# Tracked firefighting robot with water and foam monitor

**Who and why**
- Fire brigades of refineries, chemical plants and cities now send crews within reach of tanks that may burst. They want a radio-controlled machine that their own workshop can service.
- 60 a year.

**Water**
- 80 L/s at 10 bar, thrown at least 70 m.
- Aim 40° to each side, and from level to 75°. Jet or foam, chosen remotely.
- It must never tip under its own recoil.
- Monitor waterway for 12 bar, inlets for 16 bar.

**Moving**
- At least 1.2 m/s.
- Drags two charged hoses with a pull of 3.5 kN.
- Takes a 6 kN recovery pull at the front, and can be towed without power.
- 48 V, to suit the brigades' chargers; 4 hours at an average of 1,100 W.

**Size and load**
- For doors and a van: at most 2.0 m long, 1.0 m wide, and 1.3 m high with the barrel level.
- At most 700 kg dry.
- A coiled hose of 300 N rides on the deck.

**Surroundings**
- Outdoors, wet, IP65, close to radiant heat.

**Must fit**
- Two 80 mm hose couplings on G3 threads.
- Monitor joint to EN 1092-1 DN100 PN16: eight M16 on a 180 mm circle.

**Safety**
- A stop button, lost radio or lost supply halts the machine and takes the recoil down without bursting hoses.

**Cost**
- Works cost under €35,000.

**The maker**
- A special-vehicle works with machining, fabrication and paint shops. Its usual suppliers offer castings, forgings, mouldings, extrusions, rubber, gears, heat treatment and electronics.

---

**Recoil against weight**

The jet decides this machine. At 10 bar water leaves at √(2 × 10⁶ / 1,000) = 44.7 m/s, so 80 L/s pushes back with 80 × 44.7 = 3.6 kN. With the barrel's tilt axis 1,008 mm above the ground, a level jet tips the robot about its rear idlers with 3.63 kN·m. I budget 520 kg, and estimate the centre of mass 615 mm ahead of the idlers: 520 × 9.81 × 0.615 = 3.14 kN·m. It would go over.

I want a margin of 1.3, or 4.72 kN·m. Ballast on the nose, 1.3 m ahead of the idlers, would take (4,720 − 3,140) / (9.81 × 1.3) = 124 kg. But aimed 40° to the side, the jet also tips the robot sideways with 3.6 × sin 40° × 1.008 = 2.33 kN·m, and even the full 700 kg about a track's outer edge holds only 700 × 9.81 × 0.43 = 2.95 kN·m, less than 1.3 times that. Folding legs would hold it, but it could not fire while advancing. So the robot limits its own flow. A butterfly in the riser under the monitor is set from pressure, pan, tilt and slope, so that the weight keeps 1.3 times the tipping moment. Bare, at 520 kg, that would leave 65 L/s at a level aim, and all 80 L/s only from about 45° up. Added up piece by piece, the bare mass may reach 604 kg; then it would be 70 L/s, and 80 from 36°. So seven steel plates of 510 × 160 × 20 mm hang on the nose, under the tow eye. Four M16 bolts hold them to two ribs, which are welded into the corners between front wall and sides. These 93 kg give 3.64 + 1.19 = 4.83 kN·m, enough for 80 L/s straight ahead, and at 697 kg the side allows 79 at 40°. But the 0.11 kN·m to spare is gone if the 604 kg lie 19 mm further back than I estimate. So the scales must find both weight and centre, and they set the number of plates.

**Where the monitor stands**

At the nose, over the sprockets, the muzzle would reach 955 mm ahead of them while the tracks end 1,268 behind: 2,223 mm, too long. On the deck the monitor would stand 210 mm higher than on a shelf behind the hull, which makes 1,385 mm against 1,300. So it goes on a tail shelf at 550 mm, with the barrel lying forward over the hull. Its pan axis is 65 mm ahead of the idlers' axis, so the downward part of the recoil helps to hold the robot. The battery lies low and far forward, as the counterweight.

**Two drives and a battery in 512 mm**

A pull of 3.5 kN at a pitch radius of 183.5 mm needs 321 N·m a side. A 3 kW motor of 9.55 N·m through a 40:1 reducer gives 355 after losses, and 600 at peak. Two 310 mm motors end to end would need 620 mm, and the hull is 512 wide inside. They therefore lie lengthwise on right-angle reducers, and the 180 mm battery fits between them. It stands 448 mm high, but only 360 at its rear end, where the terminals' cables need the room.

The sprocket's shaft has its own two 45 × 85 × 19 bearings in a flanged housing, so track tension stays off the reducer. At peak pull, 3.3 kN, the outer one bears 3.3 × 94.5 / 41 = 7.6 kN, plus its share of the setting tension. The reducer passes its torque by friction: six M8 at 20 kN, a friction of 0.12 and a radius of 62.5 mm hold 0.9 kN·m, against 0.6. Those faces stay unpainted.

**Ground under the tracks**

A standard rubber track, 150 wide with 47 links of 72 mm, saves the cost of a mould. Four bogies hang in pairs on swing arms that share a pivot, with one coil spring between the arms' tops. Compressed 16 mm at 159 N/mm it gives 2,544 N, and 2,544 × 60 / 139 = 1.1 kN at each bogie. Leading wheels and idlers are rigid and hold the height, so the ballast presses the springs no further: of 6.8 kN the bogies bear 4.4, the leading wheels 2.1 and the idlers 0.3. Rigid rollers would be cheaper, but would lift on every kerb and put the weight on one or two. A polyethylene shoe carries the top run clear of the spring. Bolted frame plates 8 mm thick take the wheels, and a jack screw sets the idler within 44 mm of slot.

**Two swivels from one pattern**

Pan and tilt share worm housing, wheel, worm, bearings and gear motor. The cost aim decides that: one sand-casting pattern serves 120 housings a year, too few for a die-casting tool. The waterway loops out to the left and back, so that the barrel lies over the pan axis and through the tilt axis; the recoil then turns neither drive. A single-start worm with a lead angle of 4.8° holds the aim without a brake. It is inefficient: of 10 N·m × 54 = 540 I count on only 150 N·m. The barrel with its water, an estimated 26 kg at 0.4 m, needs about 100, and seal drag comes on top. At 120 rpm it moves 13° a second.

Each swivel turns on a hollow stainless spigot in two thin ball bearings. Pressure thrust at 12 bar is 1.2 × π/4 × 94.9² = 8.5 kN. One bearing takes it all, and so thin a one may bear a quarter of its static 33.5 kN: 8.4.

In the nozzle a fixed baffle leaves a gap of 1,960 mm², which passes 80 L/s at 10 bar. A linear actuator slides the outer sleeve 25 mm between jet and foam. Fog would need the foam tube taken off.

**Steel, sheet and sixty sets**

At this volume the hull is laser-cut, bent and welded 4 mm steel. Front wall, floor and rear wall are one bent sheet. The sides are S355, because the track frames hang on them: a 6 mm cross frame stands behind each pair of pads, and an 8 mm doubler spreads the sprocket's pull. Without the ballast the sides bear 210 MPa on a 3 g bump. With it, the front wheels of each track carry 2.17 kN instead of 1.32 at 520 kg; in that proportion it would be 345 MPa, and S355 yields at 355. That is too close, and has to be worked out. Shafts, hubs and rollers are turned. The inlet wye is cast steel, so that it welds to the pipe. The tow eye pulls on a 45 × 8 bar from side to side: with its ends held, 6,000 × 0.512 / 8 = 384 N·m over 2,700 mm³ is 142 MPa. Should the thin sides let them turn, it is 284, above S235's 235, so the bar has to be worked out with the front wall or made deeper.

For heat I use the water already aboard. A valve on the wye feeds three curtain nozzles a side, two fans over the lids and a cone nozzle under each cheek of the nose. Insulation alone only delays the heating.

**When something fails**

The battery is 48 V and 120 Ah. The stop button acts through a two-channel safety relay, without the controller: the contactor opens, the spring brakes fall in and the throttle shuts. The throttle closes on its own capacitors if supply or signal fails. It takes 15 s, so as not to shock the hoses, and a relief valve opens at 13 bar. I estimate 14 to 15 bar at the wye. A handle on the rear wall frees both brakes for towing.

Cables leave through glands in the front and rear walls. The monitor's three hang in slack loops that give for the whole range; those for tilt and nozzle are then clipped to loop and barrel. Plugs on the control board are keyed.

**Building and service**

The hull is welded, its pads are tapped in a jig set in the doubler's bore, and it is painted. Gear units go in from above, bearing housings from outside. Inner frame plates, sprockets and suspension, outer plates, idlers and tracks follow, then the electrics tray and the battery. The monitor is built on the bench and bolted to its flange. The ballast comes last: its plates are stood against the nose one by one, on a lift table, and bolted. Two screwed lids open the hull, and a hoist lifts the 54 kg battery out by its handles. Whether a brigade's workshop can do the rest is to be tried on the first robot.

**Against the brief**

- 80 L/s: missed at low aims. Fed with 12 bar, the throttle's cap leaves 78 L/s at a level aim straight ahead, and 76 at 40° to the side: will the buyer accept that? From 15° up the cap allows all 80, if couplings, throttle and bends lose no more than 2 of the 12 bar. At up to 15 m/s that has to be worked out, and the bores widened if they lose more. With only 10 bar at the inlets no aim reaches 80, and the level ones get 71 and 69. Straight ahead it also hangs on where the centre of mass proves to lie. Throw: to be tested.
- Aim: met, 45° each way and 0 to 85°. Jet and foam: the remote choice is met, the foam's quality is to be tested.
- Tipping: margin 1.3 by control; to be tested. The slow throttle cannot follow a sudden rise at the pump, so the crew must bring the pressure up before it opens. They may forget, so the board also caps the opening by aim and slope: even with 16 bar at the inlets, the weight keeps 1.05 times the tipping moment. That is gone if the centre of mass lies 34 mm further back than estimated, so the cap must be set from the scales. Throttle and nozzle share the pressure in a ratio that depends only on the opening. At a level aim the monitor may get 4,830 / (1.05 × 363) = 12.7 of the 16 bar, and at 40° to the side 2,940 / (1.05 × 233) = 12.0. Of 12 bar that leaves 9.5 and 9.0, or 78 and 76 L/s. Which opening gives which ratio is to be tested.
- 12 and 16 bar: to be pressure-tested. The relief valve opens above the monitor's 12 bar, so the pump must be held to that. It may still overshoot, so the monitor must be worked out and tested for 16 bar as well: the thrust on its swivels then grows from 8.5 to 11.3 kN, against the 8.4 that their thin bearings may take, so the swivels need stronger ones.
- Speed: met, 75 rpm gives 1.44 m/s.
- Pull: the drives give 3.9 kN, which leaves 0.4 for the tracks' own drag, still to be measured, but 3.5 kN needs a grip of 0.51, and without the ballast, at 520 kg, it would need 0.69; to be tested on wet ground.
- Recovery pull: open until the tow bar is worked out, then to be tested. Towing without power: the handle frees the brakes; the drag of the gears is to be tested.
- 48 V: met; whether the brigades' chargers suit a LiFePO4 battery has to be asked. 4 hours: met, 5,760 / 1,100 = 5.2 h with a new battery, and 4 hours until 23% of its capacity is lost; 100 Ah would fall short once a twelfth was lost. At full ratings, 165 A, it lasts 44 minutes.
- Size: met, 1,808 long, 889 over the idlers' cap screws, 1,175 high with the barrel level.
- Mass: not shown until it is weighed; the estimate is 697 kg with the ballast. If the scales read more than 700, a plate comes off, the flow's cap is set lower, and bolts 20 mm shorter go in, because the long ones would bottom in the ribs before they clamp; if the robot proves lighter, more plates go on with longer bolts.
- Hose on the deck: met; 300 N spread over the front lid gives about 11 MPa in its 4 mm sheet, which yields at 160 or more.
- IP65 and heat: to be tested.
- Couplings and flange: met, two G3 nipples, and eight M16 on a 180 mm circle.
- Stop, lost radio and lost supply: to be tested. The shut butterfly still passes a few litres a second, so the hoses are never stopped dead.
- Cost: not costed; it must be added up against the €35,000 before release. Shared swivels, the standard track, bought drives and the lack of hard tooling serve it.
- 60 a year: met by processes that need only patterns and jigs.

**What holds up the release**

A monitor for 16 bar is not yet in the model that follows, nor are swivel bearings for its thrust, nor hull sides that are worked out for the ballast, nor a tow bar that is worked out for its pull. All four hold up its release, and so does the cost until it is added up.

design.py (build123d, millimetres) builds the pieces and their assembly, and ends with product, the parts list, where each made piece names the folder of its shop programs. Its other words: bodies: what moves as one, the first standing still; joins: how the copies of a body hold; joints: a tree, each at 0 in the pose drawn; stops: copies that meet at the end of a range; couples: gears, screws, belts and cables; rolls: how it runs on the floor; springs: their two ends; cables: drawn only; order: each copy with the way it comes from, and how far; show: about six seconds of the product at work; along: threaded on before the wire is fixed; bends: pressed aside as the other moves; carries: the load of its use; yearly: how many are made in a year; spec: the ratings, loads, sizes and flows of such a product; drives: what moves each axis; tools: tool points with their payload; tolerances: datums, sizes and fits that matter, by piece. Part 1 of 6:

FILE: design.py
"""Tracked firefighting robot: a welded hull on two rubber tracks, with an 80 L/s water and foam monitor at the tail."""
from math import acos, asin, atan2, cos, degrees, hypot, pi, radians, sin, sqrt, tan

from build123d import *


# x runs from the sprockets' axis to the tail; the left side is -y.
SIDES = ENDS = (-1, 1)
UP, DOWN = (Align.CENTER, Align.CENTER, Align.MIN), (Align.CENTER, Align.CENTER, Align.MAX)
PITCH = {3: 0.5, 4: 0.7, 5: 0.8, 6: 1, 8: 1.25, 10: 1.5, 12: 1.75, 16: 2}  # ISO 261
CLEAR = {3: 3.4, 4: 4.5, 5: 5.5, 6: 6.6, 8: 9, 10: 11, 12: 13.5, 16: 18}  # ISO 273
G14, G12, G112, G3 = (13.16, 1.337), (20.96, 1.814), (47.8, 2.309), (87.88, 2.309)  # ISO 228 pipe threads: diameter, pitch
SLIP, RUN, TIGHT = 0.02, 0.05, 0.01  # taken off a shaft that slips into its seat or turns in a bush; added under a bearing (k5)
HUG = 0.02  # taken off the bore round a bearing or a dowel (N7)
EDGE_BREAK = 0.3  # cut edges that a hand meets are broken so much, by a chamfer pass or in the tumbler

# Hull
HULL_Y, SIDE_T, PAN_T, PAN_R = 260, 4, 4, 6  # half width, walls and bend radius
INSIDE_Y = HULL_Y - SIDE_T
HULL_FRONT, HULL_NOSE, HULL_REAR = -128, -165, 840
FLOOR_Z, DECK_Z = 205, 760
LID_T, GASKET_T, GASKET_GAP, RIM_T, RIM_W, RIM_END, RIM_REAR = 4, 2, 1.6, 8, 32, 28, 48
LID_Z = DECK_Z - LID_T
RIM_TOP = LID_Z - GASKET_GAP
RIM_Z = RIM_TOP - RIM_T
HULL_LINE = [(HULL_FRONT, RIM_Z), (HULL_FRONT, 680), (HULL_NOSE, 580), (HULL_NOSE, 300), (-85, FLOOR_Z), (HULL_REAR, FLOOR_Z), (HULL_REAR, RIM_Z)]
SEAM_X, LID_EDGE, LID_ROUND = 538, 16, 2
LIDS = {"front": (HULL_FRONT, SEAM_X - 1, 9), "rear": (SEAM_X + 1, HULL_REAR, 4)}  # from, to, screws along a side
FRONT_GLAND_Z, FRONT_GLAND_Y = 718, (-225, -185, -130, 20, 130, 185, 225)
RANGER_Z, RANGER_Y, RANGER_BACK = 540, 222, 36  # the obstacle sensors in the front wall
REAR_GLANDS = {"camera": (-210, 715), "antenna": (-178, 715), "valve": (-62, 610), "release": (-62, 645), "jet": (62, 720), "tilt": (62, 685), "pan": (62, 650),
               "throttle": (148, 630), "pressure": (148, 665), "sensor": (210, 680), "stop": (178, 715), "beacon": (210, 715)}
ISOLATOR_AT, SOCKET_AT, VENT_AT = (-185, 630), (200, 620), (-145, 715)  # on the rear wall
ISOLATOR_D, ISOLATOR_SQUARE, SOCKET_D, SOCKET_SQUARE = 52, 56, 36, 40
BRAKE_RELEASE_AT, BRAKE_RELEASE_D, BRAKE_RELEASE_L, BRAKE_RELEASE_SQUARE = (-200, 460), 48, 60, 52  # on the rear wall
TOW_Z, TOW_T = 520, 15
TOW_BAR_W, TOW_BAR_T = 45, 8
# Steel plates on the nose hold the robot down against the jet; the scales set their number
BALLAST_W, BALLAST_H, BALLAST_T, BALLAST_COUNT, BALLAST_Z, BALLAST_Y, BALLAST_PITCH = 510, 160, 20, 7, 386, 228, 100
RIB_W, RIB_T, RIB_Y = 40, 25, 105
# A cross frame behind each pair of pads takes the weight's moment, and a doubler from the nose to the front pad the track's pull.
# Without the ballast the S355 sides then bear 110 MPa parked, 160 at peak pull and 210 on a 3 g bump, and the sprocket tilts 0.1 degree
CROSS_T, SNIPE, DOUBLER_T = 6, 10, 8
FRONT_CROSS_LINE = [(240, 690), (226, 520), (226, 408, 20), (244, 390, 10), (244, 340, 10), (200, 296), (100, 228, 40)]  # y, z: round the motor and under the battery
REAR_CROSS_LINE = [(244, 470), (160, 265, 60)]
DOUBLER_FRONT, DOUBLER_LOW, DOUBLER_TOP, DOUBLER_END = -155, 255, 468, 409
# The battery lies low and far forward between the drives, where its weight holds the nose down against the jet
BATTERY_X, BATTERY_L, BATTERY_W, BATTERY_H, BATTERY_FOOT, BATTERY_PITCH, PAD_T, PAD_GAP = 155, 400, 180, 360, 6, 130, 4, 3.5
BATTERY_RISE, BATTERY_STEP = 88, 70  # it rises above its terminals, but for a step at the rear that leaves their cables room
RAIL_W, RAIL_H = 30, 20
RAIL_X = (BATTERY_L + RAIL_W) / 2
TIE_BAR_X, TIE_BAR_Z, TIE_BAR_W, TIE_BAR_T, TIE_PITCH = (-40, 560), 690, 22, 3, 100
BATTERY_Z = FLOOR_Z + PAN_T + RAIL_H + PAD_GAP
LUG_Z, LUG_LEG, LUG_DROP, LUG_T, LUG_L, MOUNT_X, MOUNT_Y, MOUNT_H = 510, 60, 30, 6, 40, (415, 785), 208, 20
TRAY_X, TRAY_Y, TRAY_T = (390, 805), 222, 6
TRAY_Z = LUG_Z + MOUNT_H
TRAY_TOP = TRAY_Z + TRAY_T
# Units on the tray: length, width, height, places
UNITS = {"Track driver": (200, 130, 62, [(495, -134), (495, 134)]), "Converter": (160, 100, 50, [(692, -168)]), "Monitor driver": (150, 100, 42, [(690, 152)]),
         "Radio": (130, 95, 36, [(690, -66)]), "Contactor": (100, 66, 72, [(545, -30)]), "Main fuse": (130, 40, 40, [(460, 42)]), "Converter fuse": (76, 30, 30, [(568, 42)]),
         "Inclinometer": (80, 50, 26, [(440, -42)]), "Safety relay": (98, 34, 60, [(443, 3)])}
UNIT_FOOT, UNIT_EAR, SOCKET_H = 4, 14, 8
# The keyed sockets and studs on top of each unit: x, y, diameter
SOCKETS = {"Track driver": {"U": (-65, -22, 16), "V": (-65, 0, 16), "W": (-65, 22, 16), "encoder": (-65, 48, 14), "plus": (20, -35, 18), "minus": (-20, 35, 18),
                            "bus in": (68, 25, 14), "bus out": (68, -15, 14)},
           "Converter": {"plus": (-50, 30, 12), "minus": (-50, -35, 12), "board": (45, 35, 16), "monitor": (0, 35, 16)},
           "Monitor driver": {"supply": (-42, -30, 16), "bus": (-42, 10, 14), "pan": (30, -30, 16), "tilt": (5, -20, 16), "jet": (-18, 0, 14)},
           "Safety relay": {"brake release": (-24, 7, 11), "button": (-12, -7, 11), "start": (0, 7, 11), "board": (12, -7, 11), "mirror": (24, 7, 11)},
           "Radio": {"bus": (-32, 25, 14), "front camera": (-32, -25, 14), "rear camera": (5, -28, 14), "antenna": (32, -10, 12), "start": (-8, 8, 12)},
           "Contactor": {"in": (20, -16, 20), "out": (-20, 0, 20), "coil": (22, 18, 12), "mirror": (0, 22, 12)}, "Main fuse": {"in": (-32, 0, 20), "out": (32, 0, 20)},
           "Converter fuse": {"in": (-13, 0, 12), "out": (13, 0, 12)}, "Inclinometer": {"bus in": (11, 0, 14), "bus out": (-11, 0, 14)}}
BOARD_AT, BOARD_L, BOARD_W, BOARD_T, BOARD_EDGE, STANDOFF_H = (692, 42), 110, 150, 1.6, 5, 10
PLUG_X, PLUG_Y, PLUG_PITCH, PLUG_H = 46, 68, 14.5, 10  # keyed plugs along the board's two long edges and one short one
PLUG_ROWS = (("left marker", "left spot", "left headlamp", "right headlamp", "right spot", "right marker", "beacon", "valve", "radio"),
             ("supply", "stop", "contactor", "left brake", "right brake", "sensor", "tracks", "monitor"))
PLUGS = {name: (end * PLUG_X, (k - (len(row) - 1) / 2) * (PLUG_PITCH + (end > 0) * 1.5)) for end, row in zip(ENDS, PLUG_ROWS) for k, name in enumerate(row)}
PLUGS.update({"release": (-22, PLUG_Y), "pressure": (0, PLUG_Y), "inclinometer": (20, PLUG_Y), "throttle": (36, PLUG_Y)})

# Side beams, nose and tail fittings
BEAM_Y, BEAM_T, BEAM_R, BEAM_Z, BEAM_H, BEAM_FLANGE = 298, 3, 3, 654, 120, 36
BEAM_TIP, BEAM_REAR, BEAM_TOP_FROM, BEAM_BOTTOM_FROM = -296, 918, -150, -95
BEAM_TOP, BEAM_INSIDE = BEAM_Z + BEAM_H / 2, BEAM_Y - BEAM_T
BEAM_PAD_X, BEAM_PAD_Z, BEAM_PITCH, BEAM_PAD_D = (107, 751), (BEAM_Z - 33, BEAM_Z + 33), 80, 22
SPRAY_X = (-64, 280, 624)
SPRAY_FROM, SPRAY_TO, SPRAY_W, SPRAY_WALL, SPRAY_END_T = -85, 900, 25, 3, 10
SPRAY_Y = BEAM_INSIDE - SPRAY_W / 2
DECK_SPRAYS, DECK_SPRAY_Z, DECK_SPRAY_DIP, DECK_SPRAY_HOLE = {-40: -60, 860: -135}, 780, 4, 13  # on the right beam: place and heading; their fans cross over both lids
NOSE_SPRAY_X, NOSE_SPRAY_Z, NOSE_SPRAY_TURN = -248, 596, 45  # a nozzle hangs under each cheek, and looks back and inward at the front wall
NOSE_PIPE_D, NOSE_PIPE_WALL, NOSE_PIPE_R, NOSE_PIPE_IN, FITTING_SEAT = 12, 1.5, 30, 14, 12
NOSE_PIPE_FROM = SPRAY_FROM - SPRAY_END_T - FITTING_SEAT
NOSE_PIPE_RUN = [NOSE_PIPE_FROM - NOSE_SPRAY_X - NOSE_PIPE_R, (NOSE_PIPE_R, 90), BEAM_Z - NOSE_SPRAY_Z - NOSE_PIPE_R]
NOSE_X, NOSE_ANGLE, NOSE_T, NOSE_FROM, NOSE_TO, NOSE_DEPTH = -209, 28, 4, -88, 30, 48
NOSE_SCREWS, NOSE_SCREW_DOWN = (-76, -28, 20), 33
LAMP_Y, HEADLAMP_Y, MARKER_Y, YOKE_ON_NOSE, HEADLAMP_ON_NOSE = 200, 110, 262, -38, -68
YOKE_W, YOKE_L, YOKE_T, YOKE_PIVOT, YOKE_SCREW = 60, 40, 2, 58, 11
TAIL_FROM, TAIL_TO, TAIL_IN, TAIL_T, TAIL_DROP = 844, 968, 232, 3, 44
TAIL_TOP, TAIL_SCREWS, TAIL_SCREW_Y, TAIL_SCREW_Z, TAIL_OUT = BEAM_TOP + TAIL_T, (884, 906), 278, 690, 386
CRADLE_FROM, CRADLE_TO, CRADLE_T, CRADLE_TOP, CRADLE_DOWN, LAMP_X, LAMP_PITCH = -50, 20, 3, 16, 11, -15, 40
ANTENNA_AT, REAR_CAMERA_AT, SENSOR_AT, BEACON_AT = (856, -370), (936, -348), (872, 250), (800, 285)
STOP_AT = (930, 345)  # on the right tail shelf, open from above and outside the sweep of the monitor
STOP_CLIP_AT = (943, 252)  # holds the button's lead close under the shelf
PLATE_AT, PLATE_L, PLATE_H, PLATE_T = (-143, 644), 78, 46, 1
REMOTE_X = -62

# Running gear. An offset is measured across from the middle of a track.
TRACK_Y, TRACK_W, LINKS, CARCASS, LUG_H, CORD, SAG = 355, 150, 47, 20, 18, 17.5, 1  # rubber track 150 x 72 x 47
TRACK_T = CARCASS + LUG_H
GUIDE_H, GUIDE_IN, GUIDE_OUT = 20, 13, 25  # guide lugs
SPROCKET_Z, SPROCKET_R, SPROCKET_TIP, SPROCKET_TEETH, DISC_T = 365, 166, 183, 16, 20
IDLER_X, IDLER_R = 1065, 165  # here the track's 47 pitches are taut
IDLER_Z = TRACK_T + IDLER_R
LEAD_X, LEAD_R = 70, 90
LEAD_WAIST_R = 36  # the sprocket's teeth pass 28 from the floor of its groove, so that grit falls through
LEAD_Z = TRACK_T + LEAD_R
ROLLER_R, ROLLER_X, WAIST_R = 50, 64, 25
ROLLER_Z = TRACK_T + ROLLER_R
FRAME_IN, FRAME_T = 62, 8  # offset of the side plates' inner faces, and their thickness
FRAME_OUT = FRAME_IN + FRAME_T
COVER_OUT = FRAME_OUT + FRAME_T
FRAME_PAD_T = TRACK_Y - FRAME_OUT - HULL_Y
COVER_R, COVER_CIRCLE, LEG_R, FRAME_HOLE = 141, 182, 60, 156
FRAME_NOSE = 114  # side plates and inner leg end so far before the sprocket's axis, behind the cover
SPACER_ROWS = {232: (258, 332, 406), 672: (258, 310, 362)}
SPACER_PITCH, SPACER_W, SPACER_T = 36, 60, 20
# A shoe on the top rear spacer bar carries the track's top run, and holds its guide lugs off the suspension spring
SHOE_X = max(SPACER_ROWS)
SHOE_Z = SPACER_ROWS[SHOE_X][-1] + SPACER_T / 2
SHOE_T, SHOE_H, SHOE_SLOPE, SHOE_FACE, SHOE_RAMP, SHOE_TIP = 20, 57, 8.7, (-90, 60), (24, 8), 20
SHOE_SADDLE, SHOE_LEG, SHOE_HOLE, SHOE_COUNTERBORE, SHOE_GRIP = SPACER_W + 0.6, 14, 12.2, 16, 23
SHOE_SLEEVE, SHOE_FLANGE_T = (8.4, 12, 15), 2  # a sleeve takes the screw's preload: bore, outside, flange
JACK_BAR_X, JACK_BAR_Z, JACK_BAR_PITCH, JACK_BAR_H, JACK_Z, JACK_L = (745, 804), 274, 72, 100, 245, 90
JACK_NOTCH_W, JACK_NOTCH_DEPTH = 64, 42
SLOT_X, SLOT_Z, TAKE_UP, SLACKEN, TENSION_R, TENSION_FRONT = (885, 925), (238, 289, 340), 12, 32, 126, 860
YOKE_X, YOKE_WEB_T, YOKE_WEB_H, YOKE_LEG_T, YOKE_IN, JACK_DIMPLE = 858, 12, 45, 4, 57.5, 4
YOKE_FORK, YOKE_PIN_D, YOKE_PIN_L, YOKE_PIN_Y = 48, 10, 80, 28  # forks and guide pin stay engaged over the whole travel
CAP_D, CAP_T, CAP_CIRCLE, CAP_PILOT, COLLAR_D = 120, 6, 98, 50, 28
WHEEL_HALF, GROOVE_HALF, AXLE_D, WHEEL_BEARING_D, WHEEL_BEARING_W = 56, 28, 20, 47, 14  # bearing 6204
WHEEL_SEAL_W = 7  # shaft seal 28 x 47 x 7
BEARING_END = WHEEL_HALF - WHEEL_SEAL_W - 1
BEARING_AT = BEARING_END - WHEEL_BEARING_W
AXLE_HOLE, SINK_D = 10.2, 22.4  # for the leading axle's screws; the countersink is to ISO 10642 M10
IDLER_HUB_D, IDLER_CIRCLE, HUB_FLANGE_T, IDLER_FLANGE_T, IDLER_RIM, SPROCKET_RIM, DISC_SPOKE = 66, 96, 12, 16, 19, 26, 20
PIVOT_X, PIVOT_Z, PIVOT_CIRCLE, PIVOT_SEAT_T = 452, 333, 64, 14
PIVOT_D, PIVOT_BUSH_D, PIVOT_BOSS_D, PIVOT_SEAT_D, ARM_HUB_R = 25, 28, 40, 104, 26  # flanged bush 25 x 28 x 16.5
ARM_X, BOGIE_Z, ARM_T, ARM_GAP = 139, 142, 12, 2
ARM_DROOP, ARM_BUMP, BOGIE_OUT, BOGIE_IN = 5, 8, 8, 15  # a bogie sinks 11 and rises 21; it rocks with its outer or its inner roller up
DROOP_PIN_D, DROOP_PIN_L, DROOP_CIRCLE = 16, 123, 80
ARM_Z = PIVOT_Z - BOGIE_Z
BOSS_D, BUSH_D, BUSH_L, BUSH_FLANGE, END_PLAY = 35, 23, 16.5, 1.5, 0.2  # flanged bush 20 x 23 x 16.5
CHEEK_IN, CHEEK_T, STOP_PIN_D, STOP_PIN_DOWN = 58, 6, 20, 38
# 159 N/mm: each bogie carries 1,100 N as it stands, so the four bear nearly two thirds of the weight, and 2,260 N at the buffers
SPRING_Z, SPRING_L, SPRING_FREE, SPRING_D, SPRING_WIRE, SPRING_COILS, SEAT_T, TONGUE_H = 60, 132, 148, 54, 10, 7.5, 8, 18
SEAT_SPIGOT_D, SEAT_SPIGOT_L, TONGUE_L = 32.5, 20, 4  # 1.5 under the coil's bore
SEAT_POCKET = (ARM_T + 0.4, TONGUE_H + 10, TONGUE_L + 0.5)  # width, length, depth
BUFFER_D, BUFFER_H = 40, 15

# Track drives, measured from the robot's middle
DRIVE_RATIO, MOTOR_Y, REDUCER_FRONT, REDUCER_REAR, REDUCER_IN = 40, 175, -100, 130, 95
MOTOR_SQUARE, MOTOR_CIRCLE, MOTOR_PILOT, MOTOR_L, MOTOR_SHAFT = 130, 145, 110, 310, 22  # 130 mm servo flange
SHAFT_D, SHAFT_END_D, DRIVE_BEARING_D, DRIVE_BEARING_W, SLEEVE_L, SLEEVE_D = 45, 40, 85, 19, 22, 55  # bearing 6209
HOUSING_PILOT, HOUSING_CIRCLE, HOUSING_FLANGE_T, HOUSING_FROM, HOUSING_TO = 95, 125, 14, 251, 323
HOUSING_FLANGE_D, FACE_GROOVE_D, FACE_GROOVE_W, FACE_GROOVE_DEPTH = 154, 143, 4, 2.3
HOUSING_FACE, PILOT_PLAY = HULL_Y + DOUBLER_T, 0.4  # the housing's pilot lies in the doubler, and its flange in the inner leg
BONDED_SEAL = (8.7, 16, 1)  # M8: bore, outside, thickness
DRIVE_BEARING_Y = (HOUSING_FROM, HOUSING_FROM + DRIVE_BEARING_W + SLEEVE_L)
HUB_FROM = DRIVE_BEARING_Y[1] + DRIVE_BEARING_W + SLEEVE_L
HUB_L, HUB_D, SPROCKET_CIRCLE, END_PLATE_T, SHAFT_FROM, SHAFT_COLLAR, SHAFT_FLOAT = 70, 75, 104, 8, 140, 5, 2
HUB_KEY, REDUCER_KEY = (14, 9, 63, 5.5, HUB_FROM + 34), (12, 8, 90, 5, 192)  # DIN 6885 A: width, height, length, depth, place; the hub has two, at 100 MPa under the peak torque

# Manifold
PAN_X, SHELF_TOP, SHELF_T, SHELF_Y, SHELF_REAR = 1000, 550, 20, 115, 1120
SHELF_Z = SHELF_TOP - SHELF_T
BACK_T, BACK_Y, BACK_FROM, BACK_SCREWS, GUSSET_Y, GUSSET_T = 12, 130, 370, (395, 450, 505), 72, 10
FLANGE_D, FLANGE_T, FLANGE_CIRCLE = 220, 20, 180  # EN 1092-1 DN100 PN16
PIPE_D, PIPE_WALL, ELBOW_R, INLET_Z, INLET_Y = 114.3, 6, 102, 362, 85
WYE_X = PAN_X + ELBOW_R
WYE_FORK, WYE_ANGLE, WYE_R, WYE_L, BRANCH_D, WYE_WALL, WYE_BOSS = 20, 45, 70, 146, 92, 7, 72
VALVE_BOSS_X, VALVE_BOSS_D, DRAIN_DOWN, DRAIN_BOSS_D = 30, 38, 64, 26
COUPLING_X, COUPLING_THREAD = 1283, 28
# The throttle takes 15 s to shut, and a relief valve under the right inlet opens at 13 bar: stopping 80 L/s raises the wye to 14 bar behind 60 m of hose, and to 15 behind 100 m
RELIEF_AT, RELIEF_DOWN, RELIEF_BOSS_D, RELIEF_BORE, RELIEF_WAY_L, RELIEF_SHOULDER, RELIEF_THREAD = (74, 54), 52, 58, 38, 24, 20, 22
# The throttle is a butterfly in the riser, with its actuator on the right
THROTTLE_Z = (INLET_Z + ELBOW_R + SHELF_Z) / 2
THROTTLE_BORE, DISC_D, THROTTLE_T = 100, 98.5, 24  # the stainless riser is bored after welding
SPINDLE_D, SPINDLE_END_D, SPINDLE_END, SPINDLE_PIN_D, SPINDLE_PIN_AT = 16, 15, 157, 6, 25
SPINDLE_KEY, SPINDLE_KEY_AT, SPINDLE_CLIP = (5, 5, 28, 3), 139, (14.3, 19, 1)  # DIN 6885 A; DIN 471: groove, outside, thickness
THROTTLE_BOSS_D, THROTTLE_BUSH_D, THROTTLE_BUSH_L, THROTTLE_GLAND, THROTTLE_PLATE_T, THROTTLE_SCREW_X = 25, 20, 15, 3.4, 8, 62
GLAND_NOSE, GLAND_HEAD, GLAND_PLAY = 9, 3, 0.5
THROTTLE_BOSS_FROM, THROTTLE_BOSS_L = THROTTLE_BORE / 2, THROTTLE_BUSH_L + THROTTLE_GLAND + GLAND_NOSE
SPINDLE_CLIP_AT = THROTTLE_BOSS_FROM + THROTTLE_BOSS_L + GLAND_HEAD + GLAND_PLAY
SPINDLE_LAND = SPINDLE_CLIP_AT - 4

# Swivels: both are alike. z runs along a swivel's axis from the middle of its worm wheel toward the loop.
MODULE, WHEEL_TEETH, WORM_D, WHEEL_FACE, WHEEL_HUB, WHEEL_HUB_D, WORM_L, BACKLASH = 2.5, 54, 30, 22, 18, 106, 56, 0.25
HELIX = degrees(asin(MODULE / WORM_D))
WORM_LEAD = pi * MODULE / cos(radians(HELIX))
WHEEL_PITCH_R = WHEEL_TEETH * WORM_LEAD / pi / 2
WORM_AT = WHEEL_PITCH_R + WORM_D / 2
SPIGOT_D, SPIGOT_BORE, SWIVEL_BEARING_D, SWIVEL_BEARING_W, NOSE_L = 95, 82, 130, 18, 14  # bearing 6919
BEARING_TOP = WHEEL_HUB + SWIVEL_BEARING_W
SWIVEL_D, CAVITY_D, SWIVEL_BOTTOM, SWIVEL_TOP, SWIVEL_CAP_T, SWIVEL_CAP_CIRCLE = 174, 144, -38, 53, 10, 159
SPIGOT_FACE, SPIGOT_FLANGE_T, WHEEL_KEY = -62, 7, (12, 6, 28, 3.5)  # DIN 6885-3 low key
COLLAR_OD, COLLAR_L, COLLAR_PILOT, COLLAR_CIRCLE, COLLAR_SCREWS, COLLAR_SEAT, PILOT_L = 132, 20, 128, 116, 12, 7, 4
# The water seal stands still in the loop and runs on the stainless spigot. Recoil and fits move the spigot 0.15 in the housing's neck and 0.25 in the loop
NECK_D, NOSE_BORE, GLAND_D, GLAND_L, GLAND_CORD, LEAD_IN = 95.6, 96, 103.8, 6.2, 5.3, 2
GUARD_Z, GUARD_W, GUARD_D, WEEP_Z, WEEP_W, WEEP_D, WEEP_HOLE, WEEP_TURN = 43.6, 3.6, 99.3, 49, 3.6, 100, 3.5, 255  # a leak runs out before a second ring, which guards the bearings
ACCESS_D, PORT_Z, CLIP_DOWN, CLIP_EYE, PIPE_CLIP_AT = 11, 42, 11, 13, 135
WORM_TUBE_D, WORM_FRONT, WORM_REAR, WORM_BEARING_D, WORM_BEARING_W, WORM_SHAFT, WORM_END = 56, -80, 88, 40, 12, 17, 14  # bearing 7203
WORM_PILOT, WORM_COVER_T, WORM_COVER_CIRCLE, GEARBOX_L, GEARBOX_SCREWS = 3, 4, 48, 72, (50, 38)
WORM_WAY_D, WORM_SEAT_L = 38, WORM_PILOT + WORM_BEARING_W + 1  # too long for one bore: each seat is bored from its own end, clocked on the way between
CARRIER_D, CARRIER_L, CARRIER_LIP, WORM_SEAL = 44, 12, 2, (16, 30, 7)  # a lip seal, in a carrier between the rear bearing and the gear motor
CARRIER_AT, CARRIER_SEAT_L = WORM_REAR - WORM_PILOT - CARRIER_L, WORM_PILOT + CARRIER_L + 0.2
WORM_BEARING_X = (WORM_FRONT + WORM_PILOT, CARRIER_AT - WORM_BEARING_W)
HANDWHEEL_X, HANDWHEEL_D, WORM_KEY_X = WORM_REAR + GEARBOX_L + 2, 100, (124, 173)
WORM_TIP, WORM_KEY = HANDWHEEL_X + 22, (5, 5, 16, 3)
STOP_BLOCK_AT, STOP_BLOCK_T, STOP_BLOCK_L, STOP_BLOCK_PITCH, LIMIT_DOWN, LIMIT_TAP, GEARBOX_FLANGE = 76, 16, 32, 18, 12, 12, 52
PAN_Z, TILT_Z, ELEVATION = 704, 1008, 21
PAN_RANGE, TILT_RANGE = (-45, 45), (-ELEVATION, 85 - ELEVATION)
WATER_OD, WATER_ID, BEND_R, BEND_FROM, CAST_R = 114, 90, 65, 10, 4
LOOP_END = SWIVEL_TOP - SPIGOT_FACE + BEND_FROM + BEND_R  # brings the barrel over the pan axis, so that the recoil turns neither drive
LOOP_Z = PAN_Z + SWIVEL_TOP
LOOP_RISE = TILT_Z - LOOP_Z
TILT_Y = SWIVEL_TOP - LOOP_END
BASE_Z = SHELF_TOP + GASKET_GAP

# Barrel: places along it are measured from the tilt axis
ELBOW_END, PIPE_END, NOZZLE_THREAD, THREAD_L, GAUGE_AT = 100, 210, 105, 32, 178
BLANK_AT, BLANK_TURN = 125, -70
# The nozzle may stand half a pitch either way on its thread: the lock ring has room behind it, and the O-ring seals in a bore
LOCK_RING_AT, LOCK_RING_L, SPANNER_HOLE, SPANNER_TURN = PIPE_END + 2, 12, (5, 3), -40
NOZZLE_FROM, THREAD_END = LOCK_RING_AT + LOCK_RING_L, PIPE_END + THREAD_L
PIPE_NOSE_D, PIPE_NOSE_L, LOCK_AT, LOCK_SLOT = 101, 16, 233, (6.2, 12, 3.5)  # the slot's width, length and depth
NOZZLE_D, NOZZLE_STEP, NOZZLE_NECK, SLIDE_FROM, SLIDE_D, NOZZLE_END, THROAT_D = 118, 365, 108, 400, 100, 575, 70
NOZZLE_SEAMS, SEAM_W = (252, 352), 1.5
SPIDER_D, SPIDER_T, SPOKE_W, STEM_D, STEM_PILOT, STEM_PILOT_L, BAFFLE_D, BAFFLE_T, BAFFLE_IN = 100, 12, 10, 20, 16, 5, 80, 38, 13
PIPE_TIP = THREAD_END + PIPE_NOSE_L
PIPE_SEAL_AT, SPIDER_AT, BAFFLE_AT, SLEEVE_SEAL_AT = PIPE_TIP - 5, PIPE_TIP + 3, NOZZLE_END - BAFFLE_IN, NOZZLE_END - 25
SLEEVE_FROM, SLEEVE_END, SLEEVE_STROKE, FOAM_FROM, FOAM_SEAT, FOAM_SCREW_AT, MUZZLE = 402, 597, 25, 565, 140, 583, 955
AIR_FROM, AIR_W, AIR_FLOOR, AIR_R, AIR_WAYS = 535, 30, 53, 8.5, 8
# Two PTFE bands guide the sleeve. They lie 132 apart and the actuator pushes 92 off the axis, so it would jam only at a friction of 0.7
BAND_AT, BAND_W, BAND_T, SLIDE_GAP = (429, 561), 10, 1.5, 0.3
ACTUATOR_AT, ACTUATOR_FLAT, ACTUATOR_UP, POST_AT, POST_FLAT, ROD_EYE_T = 325, 57, 92, 473, 68, 12
GUIDE_AT, GUIDE_W, GUIDE_DEPTH, POST_FLAT_L, FOOT_PLAY = POST_AT, 6.2, 6, 24, 1
FOOT_FROM, FOOT_TO, FOOT_SCREWS = 268, 345, (281, 295)  # the actuator's foot


# ---------------------------------------------------------------- sketches and features that many pieces use

def ring(diameter, count, start=0):
    """Points on a bolt circle."""
    return [(diameter / 2 * cos(radians(start + 360 * k / count)), diameter / 2 * sin(radians(start + 360 * k / count))) for k in range(count)]


def grid(length, width, x=0, y=0):
    """The four corners of a rectangle."""
    return [(x + a * length / 2, y + b * width / 2) for a in ENDS for b in ENDS]


def turned(point, angle):
    a = radians(angle)
    return (point[0] * cos(a) - point[1] * sin(a), point[0] * sin(a) + point[1] * cos(a))


def outline(points):
    """A polygon. A third number rounds that corner."""
    area = sum(a[0] * b[1] - a[1] * b[0] for a, b in zip(points, points[1:] + points[:1]))
    with BuildSketch() as sketch:
        Polygon(*[p[:2] for p in (points if area > 0 else points[::-1])], align=None)
        for x, y, radius in (p for p in points if len(p) == 3):
            fillet(sketch.vertices().sort_by_distance((x, y, 0))[0], radius)
    return sketch.sketch


def section(points):
    """Half the section of a round piece, as (radius, z). A third number chamfers that corner."""
    corners = []
    for before, point, after in zip(points[-1:] + points[:-1], points, points[1:] + points[:1]):
        here = Vector(*point[:2])
        corners += [tuple(here + (Vector(*other[:2]) - here).normalized() * point[2])[:2] for other in (before, after)] if len(point) == 3 else [point]
    return Plane.XZ * outline(corners)


def folded(line, thickness, radius):
    """The section of a bent sheet that lies to the left of a line."""
    ways = [(Vector(*b) - Vector(*a)).normalized() for a, b in zip(line, line[1:])]
    near, far = [], []
    for point, a, b in zip(line, ways[:1] + ways, ways + ways[-1:]):
        other = Vector(*point) + Vector(-a.Y - b.Y, a.X + b.X) * (thickness / (1 + a.dot(b)))
        bend = a.cross(b).Z
        near.append((*point, radius + thickness * (bend > 0)) if bend else point)
        far.append((other.X, other.Y, radius + thickness * (bend < 0)) if bend else (other.X, other.Y))
    return outline(near + far[::-1])


def on(plane, points):
    """Places on a plane; a number stands for the level plane at that height."""
    plane = plane if isinstance(plane, Plane) else Plane.XY.offset(plane)
    return [plane.location * Pos(*p) for p in points]


def facing(origin, way):
    """A place whose z axis points the given way."""
    return Plane(origin, x_dir=(0, 0, 1) if abs(way[2]) < 0.5 else (1, 0, 0), z_dir=way).location


def radial(radius, z, angles):
    """Places on a cylinder about z, looking outward."""
    return [facing((*turned((radius, 0), a), z), (*turned((1, 0), a), 0)) for a in angles]


def drill(places, diameter, depth):
    with Locations(*places):
        Cylinder(diameter / 2, depth, align=DOWN, mode=Mode.SUBTRACT)


def tap(places, size, depth):
    """Blind tapped holes, drilled two pitches deeper than the thread."""
    drill(places, size, depth)
    drill(places, round(size - PITCH[size] + 0.01, 1), depth + 2 * PITCH[size])


def boss(places, diameter, height):
    with Locations(*places):
        Cylinder(diameter / 2, height, align=UP)


def key_seat(place, width, length, depth):
    """A keyway with round ends, lying along the x axis of its place."""
    with BuildSketch() as slot:
        SlotOverall(length, width)
    extrude(place * slot.sketch, -depth, mode=Mode.SUBTRACT)


def tube_section(outside, bore, length, edge=0.5):
    return section([(bore / 2, 0, edge), (outside / 2, 0, edge), (outside / 2, length, edge), (bore / 2, length, edge)])


def inside_corners(part):
    """The edges at which a casting needs a fillet."""
    sides = {}
    for face in part.faces():
        for edge in face.edges():
            sides.setdefault(edge, []).append(face.normal_at(edge @ 0.5))
    return [edge for edge, (a, *_, b) in ((edge, normals * 2) for edge, normals in sides.items()) if a.get_angle(b) > 12 and part.is_inside(edge @ 0.5 + (a - b).normalized() * 0.3)]


def pipe_run(diameter, start, way, steps):
    """A round run in the XY plane: a number is a straight length, (radius, angle) a bend, positive to the left."""
    here, way, parts = Vector(*start), Vector(*way), []
    for step in steps:
        disc = Face(Wire.make_circle(diameter / 2, Plane(here, x_dir=(0, 0, 1), z_dir=way)))
        if isinstance(step, tuple):
            radius, angle = step
            sense = 1 if angle > 0 else -1
            axis = Axis(here + Vector(-way.Y, way.X) * (sense * radius), (0, 0, sense))
            parts.append(Solid.revolve(disc, abs(angle), axis))
            here, way = axis.position + (here - axis.position).rotate(Axis.Z, angle), way.rotate(Axis.Z, angle)
        else:
            parts.append(Solid.extrude(disc, way * step))
            here += way * step
    return parts[0].fuse(*parts[1:]) if len(parts) > 1 else parts[0]


# ---------------------------------------------------------------- hull

FRONT_WALL = Plane((HULL_FRONT, 0, 0), x_dir=(0, -1, 0), z_dir=(-1, 0, 0))
REAR_WALL = Plane((HULL_REAR, 0, 0), x_dir=(0, 1, 0), z_dir=(1, 0, 0))
NOSE_WALL = FRONT_WALL.offset(HULL_FRONT - HULL_NOSE)  # the foremost part of the front wall
BALLAST_HOLES = grid(2 * BALLAST_Y, BALLAST_PITCH, 0, BALLAST_Z)
FRONT_GLANDS = [(-y, FRONT_GLAND_Z) for y in FRONT_GLAND_Y]
RANGERS = [facing((HULL_NOSE, side * RANGER_Y, RANGER_Z), (-1, 0, 0)) for side in SIDES]
BACK_HOLES = [(side * RIB_Y, z) for side in SIDES for z in BACK_SCREWS]
SPACER_HOLES = [(x + end * SPACER_PITCH / 2, z) for x, rows in SPACER_ROWS.items() for z in rows for end in ENDS]
HOUSING_HOLES = ring(HOUSING_CIRCLE, 6)
DRIVE_HOLES = [(x, SPROCKET_Z + z) for x, z in HOUSING_HOLES]
PLATE_HOLES = [(x, (rows[0] + rows[1]) / 2) for x, rows in SPACER_ROWS.items()]  # a screw holds each inner plate on its pad until the long bolts go in
PANEL_SCREWS = grid(ISOLATOR_SQUARE, ISOLATOR_SQUARE, *ISOLATOR_AT) + grid(SOCKET_SQUARE, SOCKET_SQUARE, *SOCKET_AT) + grid(BRAKE_RELEASE_SQUARE, BRAKE_RELEASE_SQUARE, *BRAKE_RELEASE_AT)


def lid_screws(lid):
    start, stop, count = LIDS[lid]
    first, last, y = start + LID_EDGE, stop - LID_EDGE, HULL_Y - LID_EDGE
    return [(first + (last - first) * k / (count - 1), side * y) for k in range(count) for side in SIDES] + [(x, k * y / 3) for x in (first, last) for k in range(-2, 3)]


def make_hull_pan():
    """Front wall, floor and rear wall in one bent sheet."""
    with BuildPart() as pan:
        extrude(Plane.XZ * folded(HULL_LINE, PAN_T, PAN_R), INSIDE_Y, both=True)
        drill(on(FRONT_WALL, FRONT_GLANDS) + on(REAR_WALL, REAR_GLANDS.values()), 16, PAN_T)  # M16 x 1.5 glands
        drill(RANGERS, 22, PAN_T)  # M22 x 1.5
        drill(on(NOSE_WALL, BALLAST_HOLES), CLEAR[16], PAN_T)
        drill(on(REAR_WALL, BACK_HOLES), CLEAR[12], PAN_T)
        drill(on(REAR_WALL, [VENT_AT]), 12, PAN_T)  # M12 x 1.5
        drill(on(REAR_WALL, [ISOLATOR_AT]), ISOLATOR_D + 1, PAN_T)
        drill(on(REAR_WALL, [SOCKET_AT]), SOCKET_D + 1, PAN_T)
        drill(on(REAR_WALL, [BRAKE_RELEASE_AT]), BRAKE_RELEASE_D + 1, PAN_T)
        drill(on(REAR_WALL, PANEL_SCREWS), 4, PAN_T)
    return pan.part


def hull_side_blank():
    """As it is cut, with pilot holes for the drive's screws."""
    bend_radii = (PAN_R, PAN_R + PAN_T, PAN_R + PAN_T, PAN_R + PAN_T, PAN_R + PAN_T)
    with BuildPart() as side:
        extrude(outline([HULL_LINE[0], *((*p, r) for p, r in zip(HULL_LINE[1:-1], bend_radii)), HULL_LINE[-1]]), SIDE_T)
        drill(on(SIDE_T, [(0, SPROCKET_Z)]), HOUSING_PILOT + 2, SIDE_T)
        drill(on(SIDE_T, DRIVE_HOLES), CLEAR[6], SIDE_T)
    return side.part


def make_hull_side():
    with BuildPart() as side:
        add(hull_side_blank())
        drill(on(SIDE_T, DRIVE_HOLES), CLEAR[8], SIDE_T)
    return side.part


def make_drive_doubler():
    """Seats and centres the bearing housing. It is seal-welded to the side all round and in its bore, and butts on the front pad."""
    rear = min(SPACER_ROWS) - SPACER_W / 2
    with BuildPart() as doubler:
        extrude(outline([(DOUBLER_FRONT, DOUBLER_LOW + 55, 20), (DOUBLER_FRONT + 55, DOUBLER_LOW, 20), (rear, DOUBLER_LOW), (rear, DOUBLER_END), (60, DOUBLER_TOP, 60), (DOUBLER_FRONT, DOUBLER_TOP, 20)]), DOUBLER_T)
        drill(on(DOUBLER_T, [(0, SPROCKET_Z)]), HOUSING_PILOT + PILOT_PLAY, DOUBLER_T)
        drill(on(DOUBLER_T, DRIVE_HOLES), CLEAR[8], DOUBLER_T)
    return doubler.part


def cross_frame(line):
    """Stands on the floor from side to side; its corners are cut away for the hull's seams, and let water through."""
    floor = FLOOR_Z + PAN_T
    half = [(INSIDE_Y - SNIPE, floor), (INSIDE_Y, floor + SNIPE), (INSIDE_Y, line[0][1]), *line]
    with BuildPart() as frame:
        extrude(outline(half + [(-y, *rest) for y, *rest in half[::-1]]), CROSS_T / 2, both=True)
    return frame.part


def make_front_cross_frame():
    return cross_frame(FRONT_CROSS_LINE)


def make_rear_cross_frame():
    return cross_frame(REAR_CROSS_LINE)


def rim_sketch():
    """The frame round both hatches; its wide rear member takes the recoil from the tail ribs."""
    with BuildSketch() as rim:
        with Locations(((HULL_FRONT + HULL_REAR) / 2, 0)):
            RectangleRounded(HULL_REAR - HULL_FRONT, 2 * HULL_Y, 2)
        for (start, stop, _), rear in zip(LIDS.values(), (RIM_END, RIM_REAR)):
            with Locations(((start + RIM_END + stop - rear) / 2, 0)):
                RectangleRounded(stop - rear - start - RIM_END, 2 * (HULL_Y - RIM_W), 6, mode=Mode.SUBTRACT)
    return rim.sketch


def make_hull_rim():
    with BuildPart() as rim:
        extrude(rim_sketch(), RIM_T)
        drill(on(RIM_T, lid_screws("front") + lid_screws("rear")), 6, RIM_T)
    return rim.part


def make_lid_gasket():
    with BuildPart() as gasket:
        extrude(rim_sketch(), GASKET_T)
        drill(on(GASKET_T, lid_screws("front") + lid_screws("rear")), 7, GASKET_T)
    return gasket.part


def lid_blank(which):
    start, stop, _ = LIDS[which]
    with BuildPart() as lid:
        with BuildSketch():
            with Locations(((start + stop) / 2, 0)):
                RectangleRounded(stop - start, 2 * HULL_Y, 2)
        extrude(amount=LID_T)
        drill(on(LID_T, lid_screws(which)), 7, LID_T)
    return lid.part


def lid_plate(which):
    """Its upper edge is rounded all round, for hands and hoses, and so that the paint holds."""
    with BuildPart() as lid:
        add(lid_blank(which))
        fillet(lid.faces().sort_by(Axis.Z)[-1].outer_wire().edges(), LID_ROUND)
    return lid.part


def make_front_lid():
    return lid_plate("front")


def make_rear_lid():
    return lid_plate("rear")


def frame_pad(x):
    """Stands a track frame off the hull, and takes its bolts from outside."""
    rows = SPACER_ROWS[x]
    with BuildPart() as pad:
        with Locations((x, rows[1])):
            Box(SPACER_W, rows[2] - rows[0] + 30, FRAME_PAD_T, align=UP)
        drill(on(FRAME_PAD_T, [p for p in SPACER_HOLES + PLATE_HOLES if abs(p[0] - x) < SPACER_PITCH]), 10, FRAME_PAD_T)
    return pad.part


def make_front_frame_pad():
    return frame_pad(min(SPACER_ROWS))


def make_rear_frame_pad():
    return frame_pad(max(SPACER_ROWS))


def make_beam_pad():
    height = BEAM_INSIDE - HULL_Y
    with BuildPart() as pad:
        Cylinder(BEAM_PAD_D / 2, height, align=UP)
        tap(on(height, [(0, 0)]), 8, 16)
    return pad.part


def make_tail_rib():
    """Carries the monitor's recoil from the rear wall into floor and rim."""
    low = FLOOR_Z + PAN_T + PAN_R
    with BuildPart() as rib:
        with Locations((0, (low + RIM_Z) / 2)):
            Box(RIB_W, RIM_Z - low, RIB_T, align=DOWN)
        tap(on(0, [(0, z) for z in BACK_SCREWS]), 12, 17)
    return rib.part


def make_battery_rail():
    with BuildPart() as rail:
        Box(BATTERY_W, RAIL_W, RAIL_H, align=UP)
        drill(on(RAIL_H, [(end * BATTERY_PITCH / 2, 0) for end in ENDS]), 8, RAIL_H)
    return rail.part


def make_battery_pad():
    with BuildPart() as pad:
        with BuildSketch():
            RectangleRounded(BATTERY_W, RAIL_W, 2)
        extrude(amount=PAD_T)
        drill(on(PAD_T, [(end * BATTERY_PITCH / 2, 0) for end in ENDS]), 15, PAD_T)  # round the spacer sleeves
    return pad.part


def make_tie_bar():
    """A ledge on the side wall, under the rim: the leads to the nose are tied to it through its slots."""
    length = TIE_BAR_X[1] - TIE_BAR_X[0]
    with BuildPart() as bar:
        with BuildSketch():
            RectangleRounded(length, TIE_BAR_W, 2)
            with GridLocations(TIE_PITCH, 0, round(length / TIE_PITCH), 1):
                SlotOverall(16, 6, mode=Mode.SUBTRACT)
        extrude(amount=TIE_BAR_T)
    return bar.part


def make_tray_lug():
    """Angle 60 x 30 x 6; its back lies on the side wall."""
    with BuildPart() as lug:
        extrude(outline([(0, 0), (LUG_LEG, 0), (LUG_LEG, LUG_T), (LUG_T, LUG_T), (LUG_T, LUG_DROP), (0, LUG_DROP)]), LUG_L / 2, both=True)
        drill([facing((INSIDE_Y - MOUNT_Y, 0, 0), (0, -1, 0))], 6, LUG_T)
    return lug.part


def make_tow_eye():
    reach, radius = 30, 26
    with BuildPart() as eye:
        extrude(outline([(0, -45), (0, 45), (-reach - radius, radius, 22), (-reach - radius, -radius, 22)]), TOW_T / 2, both=True)
        drill(on(TOW_T / 2, [(-reach, 0)]), 24, TOW_T)
    return eye.part


def make_tow_bar():
    """Lies on edge behind the tow eye, and leads its pull to both sides."""
    with BuildPart() as bar:
        Box(TOW_BAR_W, 2 * INSIDE_Y, TOW_BAR_T)
    return bar.part


def make_ballast_rib():
    """Stands in the corner between front wall and side, and leads the ballast's weight into the side."""
    with BuildPart() as rib:
        Box(2 * (INSIDE_Y - BALLAST_Y), BALLAST_H, RIB_T, align=DOWN)
        tap(on(0, [(0, end * BALLAST_PITCH / 2) for end in ENDS]), 16, 19)
    return rib.part


def make_ballast_plate():
    with BuildPart() as plate:
        with BuildSketch():
            RectangleRounded(BALLAST_W, BALLAST_H, 10)
        extrude(amount=BALLAST_T)
        drill(on(BALLAST_T, grid(2 * BALLAST_Y, BALLAST_PITCH)), CLEAR[16], BALLAST_T)
    return plate.part


def unit_screws(name):
    """Fixing holes of a unit on the tray, about its middle."""
    length, width = UNITS[name][:2]
    return grid(length - UNIT_EAR, width - 20) if width > 70 else [(end * (length - UNIT_EAR) / 2, 0) for end in ENDS]


UNIT_SCREWS = [(x + a, y + b) for name, unit in UNITS.items() for x, y in unit[3] for a, b in unit_screws(name)]
BOARD_HOLES = grid(BOARD_L - 2 * BOARD_EDGE, BOARD_W - 2 * BOARD_EDGE) + grid(70, 44)  # the inner four bear the push on the plugs
BOARD_POSTS = [(BOARD_AT[0] - y, BOARD_AT[1] + x) for x, y in BOARD_HOLES]  # the board is turned a quarter, so that its long edges run lengthwise
MOUNTS = [(x, side * MOUNT_Y) for x in MOUNT_X for side in SIDES]


def make_tray():
    """Carries the electrics, and spreads the drivers' heat."""
    with BuildPart() as tray:
        with BuildSketch():
            with Locations((sum(TRAY_X) / 2, 0)):
                RectangleRounded(TRAY_X[1] - TRAY_X[0], 2 * TRAY_Y, 10)
        extrude(amount=TRAY_T)
        drill(on(TRAY_T, MOUNTS), 7, TRAY_T)
        drill(on(TRAY_T, UNIT_SCREWS), 4, TRAY_T)
        drill(on(TRAY_T, BOARD_POSTS), 3, TRAY_T)
    return tray.part


def make_control_board():
    with BuildPart() as board:
        with BuildSketch():
            RectangleRounded(BOARD_L, BOARD_W, 3)
        extrude(amount=BOARD_T)
        drill(on(BOARD_T, BOARD_HOLES), 3.2, BOARD_T)
    return board.part


# ---------------------------------------------------------------- side beams, nose and tail fittings

NOSE = Location((NOSE_X, 0, BEAM_TOP - 1), (0, -NOSE_ANGLE, 0))  # top face of the nose plate
NOSE_HOLES = [(p.X, p.Z) for p in ((NOSE * Pos(x, 0, -NOSE_SCREW_DOWN)).position for x in NOSE_SCREWS)]
BEAM_HOLES = [(x + end * BEAM_PITCH / 2, z) for x in BEAM_PAD_X for z in BEAM_PAD_Z for end in ENDS]
PLATE_SCREWS = [(PLATE_AT[0] + end * (PLATE_L / 2 - 5), PLATE_AT[1]) for end in ENDS]
YOKE_HOLES = [(end * YOKE_SCREW, 0) for end in ENDS]
YOKES_Y = (-LAMP_Y, 0, LAMP_Y)
LEFT_WEB = Plane.XZ.offset(BEAM_Y)
DECK_SPRAY_HOLES = [(x, SPRAY_Y) for x in DECK_SPRAYS]
CAMERA_SHELF_HOLES, SENSOR_SHELF_HOLES = [(x, TAIL_SCREW_Z) for x in TAIL_SCREWS], [(x, TAIL_SCREW_Y) for x in TAIL_SCREWS]


def beam_channel():
    """The left one of two channels. It shields the spray pipe; its web runs on as the cheek of the nose."""
    bottom, zone = BEAM_TOP - BEAM_H, BEAM_R + BEAM_T
    lip, web = BEAM_FLANGE - BEAM_Y, LEFT_WEB
    tip_z = BEAM_TOP - (NOSE_X - BEAM_TIP) * tan(radians(NOSE_ANGLE))
    with BuildPart() as beam:
        extrude(web * outline([(BEAM_REAR, bottom + zone), (BEAM_REAR, BEAM_TOP - zone), (NOSE_X - zone / tan(radians(NOSE_ANGLE)), BEAM_TOP - zone),
                               (BEAM_TIP, tip_z, 25), (BEAM_TIP + 14, 626, 20), (BEAM_BOTTOM_FROM - 25, bottom + zone)]), -BEAM_T)
        extrude(Plane.YZ.offset(BEAM_TOP_FROM) * folded([(lip, BEAM_TOP), (-BEAM_Y, BEAM_TOP), (-BEAM_Y, BEAM_Z)], BEAM_T, BEAM_R), BEAM_REAR - BEAM_TOP_FROM)
        extrude(Plane.YZ.offset(BEAM_BOTTOM_FROM) * folded([(-BEAM_Y, BEAM_Z), (-BEAM_Y, bottom), (lip, bottom)], BEAM_T, BEAM_R), BEAM_REAR - BEAM_BOTTOM_FROM)
        drill(on(web, BEAM_HOLES), CLEAR[8], BEAM_T)
        drill(on(web, NOSE_HOLES), 7, BEAM_T)
        drill(on(web, [(x, BEAM_Z) for x in SPRAY_X]), 13, BEAM_T)
    return beam.part

def make_left_beam():
    with BuildPart() as beam:
        add(beam_channel())
        drill(on(LEFT_WEB, PLATE_SCREWS), 3, BEAM_T)
        drill(on(LEFT_WEB, CAMERA_SHELF_HOLES), CLEAR[6], BEAM_T)
    return beam.part


def make_right_beam():
    with BuildPart() as beam:
        add(beam_channel())
        mirror(about=Plane.XZ, mode=Mode.REPLACE)
        drill(on(BEAM_TOP, SENSOR_SHELF_HOLES), CLEAR[6], BEAM_T)
        drill(on(BEAM_TOP, [BEACON_AT]), CLEAR[8], BEAM_T)
        drill(on(BEAM_TOP, DECK_SPRAY_HOLES), DECK_SPRAY_HOLE, BEAM_T)
    return beam.part


def make_type_plate():
    with BuildPart() as plate:
        with BuildSketch():
            RectangleRounded(PLATE_L, PLATE_H, 2)
        extrude(amount=PLATE_T)
        drill(on(PLATE_T, [(x - PLATE_AT[0], 0) for x, _ in PLATE_SCREWS]), CLEAR[3], PLATE_T)
    return plate.part


def make_spray_pipe():
    """Square tube along x; the nozzles screw into its top wall."""
    with BuildPart() as pipe:
        with BuildSketch(Plane.YZ.offset(SPRAY_FROM)):
            Rectangle(SPRAY_W, SPRAY_W)
            Rectangle(SPRAY_W - 2 * SPRAY_WALL, SPRAY_W - 2 * SPRAY_WALL, mode=Mode.SUBTRACT)
        extrude(amount=SPRAY_TO - SPRAY_FROM)
        drill(on(SPRAY_W / 2, [(x, 0) for x in SPRAY_X]), 12, SPRAY_WALL)  # M12 x 1
    return pipe.part


def make_deck_spray_pipe():
    """The right one, which feeds the deck nozzles too."""
    with BuildPart() as pipe:
        add(make_spray_pipe())
        drill([facing((x, -SPRAY_W / 2, 0), (0, -1, 0)) for x in DECK_SPRAYS], 12, SPRAY_WALL)  # M12 x 1
    return pipe.part


def make_nose_pipe():
    """Leads the water past the front wall, and down from behind the cheek."""
    with BuildPart() as pipe:
        add(pipe_run(NOSE_PIPE_D, (0, 0), (1, 0), NOSE_PIPE_RUN))
        add(pipe_run(NOSE_PIPE_D - 2 * NOSE_PIPE_WALL, (0, 0), (1, 0), NOSE_PIPE_RUN), mode=Mode.SUBTRACT)
    return pipe.part


def make_spray_pipe_end():
    with BuildPart() as end:
        Box(SPRAY_W, SPRAY_W, SPRAY_END_T, align=UP)
        drill(on(SPRAY_END_T, [(0, 0)]), G14[0], SPRAY_END_T)  # G1/4
    return end.part


def make_nose_plate():
    y = BEAM_INSIDE
    with BuildPart() as nose:
        extrude(Plane.YZ.offset(NOSE_FROM) * folded([(y, -NOSE_DEPTH), (y, 0), (-y, 0), (-y, -NOSE_DEPTH)], NOSE_T, NOSE_T), NOSE_TO - NOSE_FROM)
        drill([facing((x, side * y, -NOSE_SCREW_DOWN), (0, side, 0)) for x in NOSE_SCREWS for side in SIDES], CLEAR[6], NOSE_T)
        drill(on(0, [(YOKE_ON_NOSE + a, middle + b) for middle in YOKES_Y for a, b in YOKE_HOLES]), CLEAR[6], NOSE_T)
        drill(on(0, [(HEADLAMP_ON_NOSE, side * HEADLAMP_Y) for side in SIDES]), CLEAR[8], NOSE_T)
        drill(on(0, [(HEADLAMP_ON_NOSE, side * MARKER_Y) for side in SIDES]), 16, NOSE_T)  # M16 x 1.5
    return nose.part


def make_lamp_yoke():
    y, top = YOKE_W / 2, YOKE_PIVOT + 10
    with BuildPart() as yoke:
        extrude(Plane.YZ * folded([(-y, top), (-y, 0), (y, 0), (y, top)], YOKE_T, YOKE_T), YOKE_L / 2, both=True)
        fillet(yoke.edges().filter_by(Axis.Y).group_by(Axis.Z)[-1], 6)
        drill([facing((0, side * y, YOKE_PIVOT), (0, side, 0)) for side in SIDES], CLEAR[6], YOKE_T)
        drill(on(YOKE_T, YOKE_HOLES), CLEAR[6], YOKE_T)
    return yoke.part


def make_lamp_cradle():
    """Swings in its yoke to aim a lamp or a camera."""
    y = YOKE_W / 2 - YOKE_T
    with BuildPart() as cradle:
        extrude(Plane.YZ.offset(CRADLE_FROM) * folded([(y, -CRADLE_DOWN), (y, CRADLE_TOP), (-y, CRADLE_TOP), (-y, -CRADLE_DOWN)], CRADLE_T, CRADLE_T + 1), CRADLE_TO - CRADLE_FROM)
        drill([facing((0, side * y, 0), (0, side, 0)) for side in SIDES], CLEAR[6], CRADLE_T)
        drill(on(CRADLE_TOP, [(LAMP_X + end * LAMP_PITCH / 2, 0) for end in ENDS]), CLEAR[6], CRADLE_T)
    return cradle.part
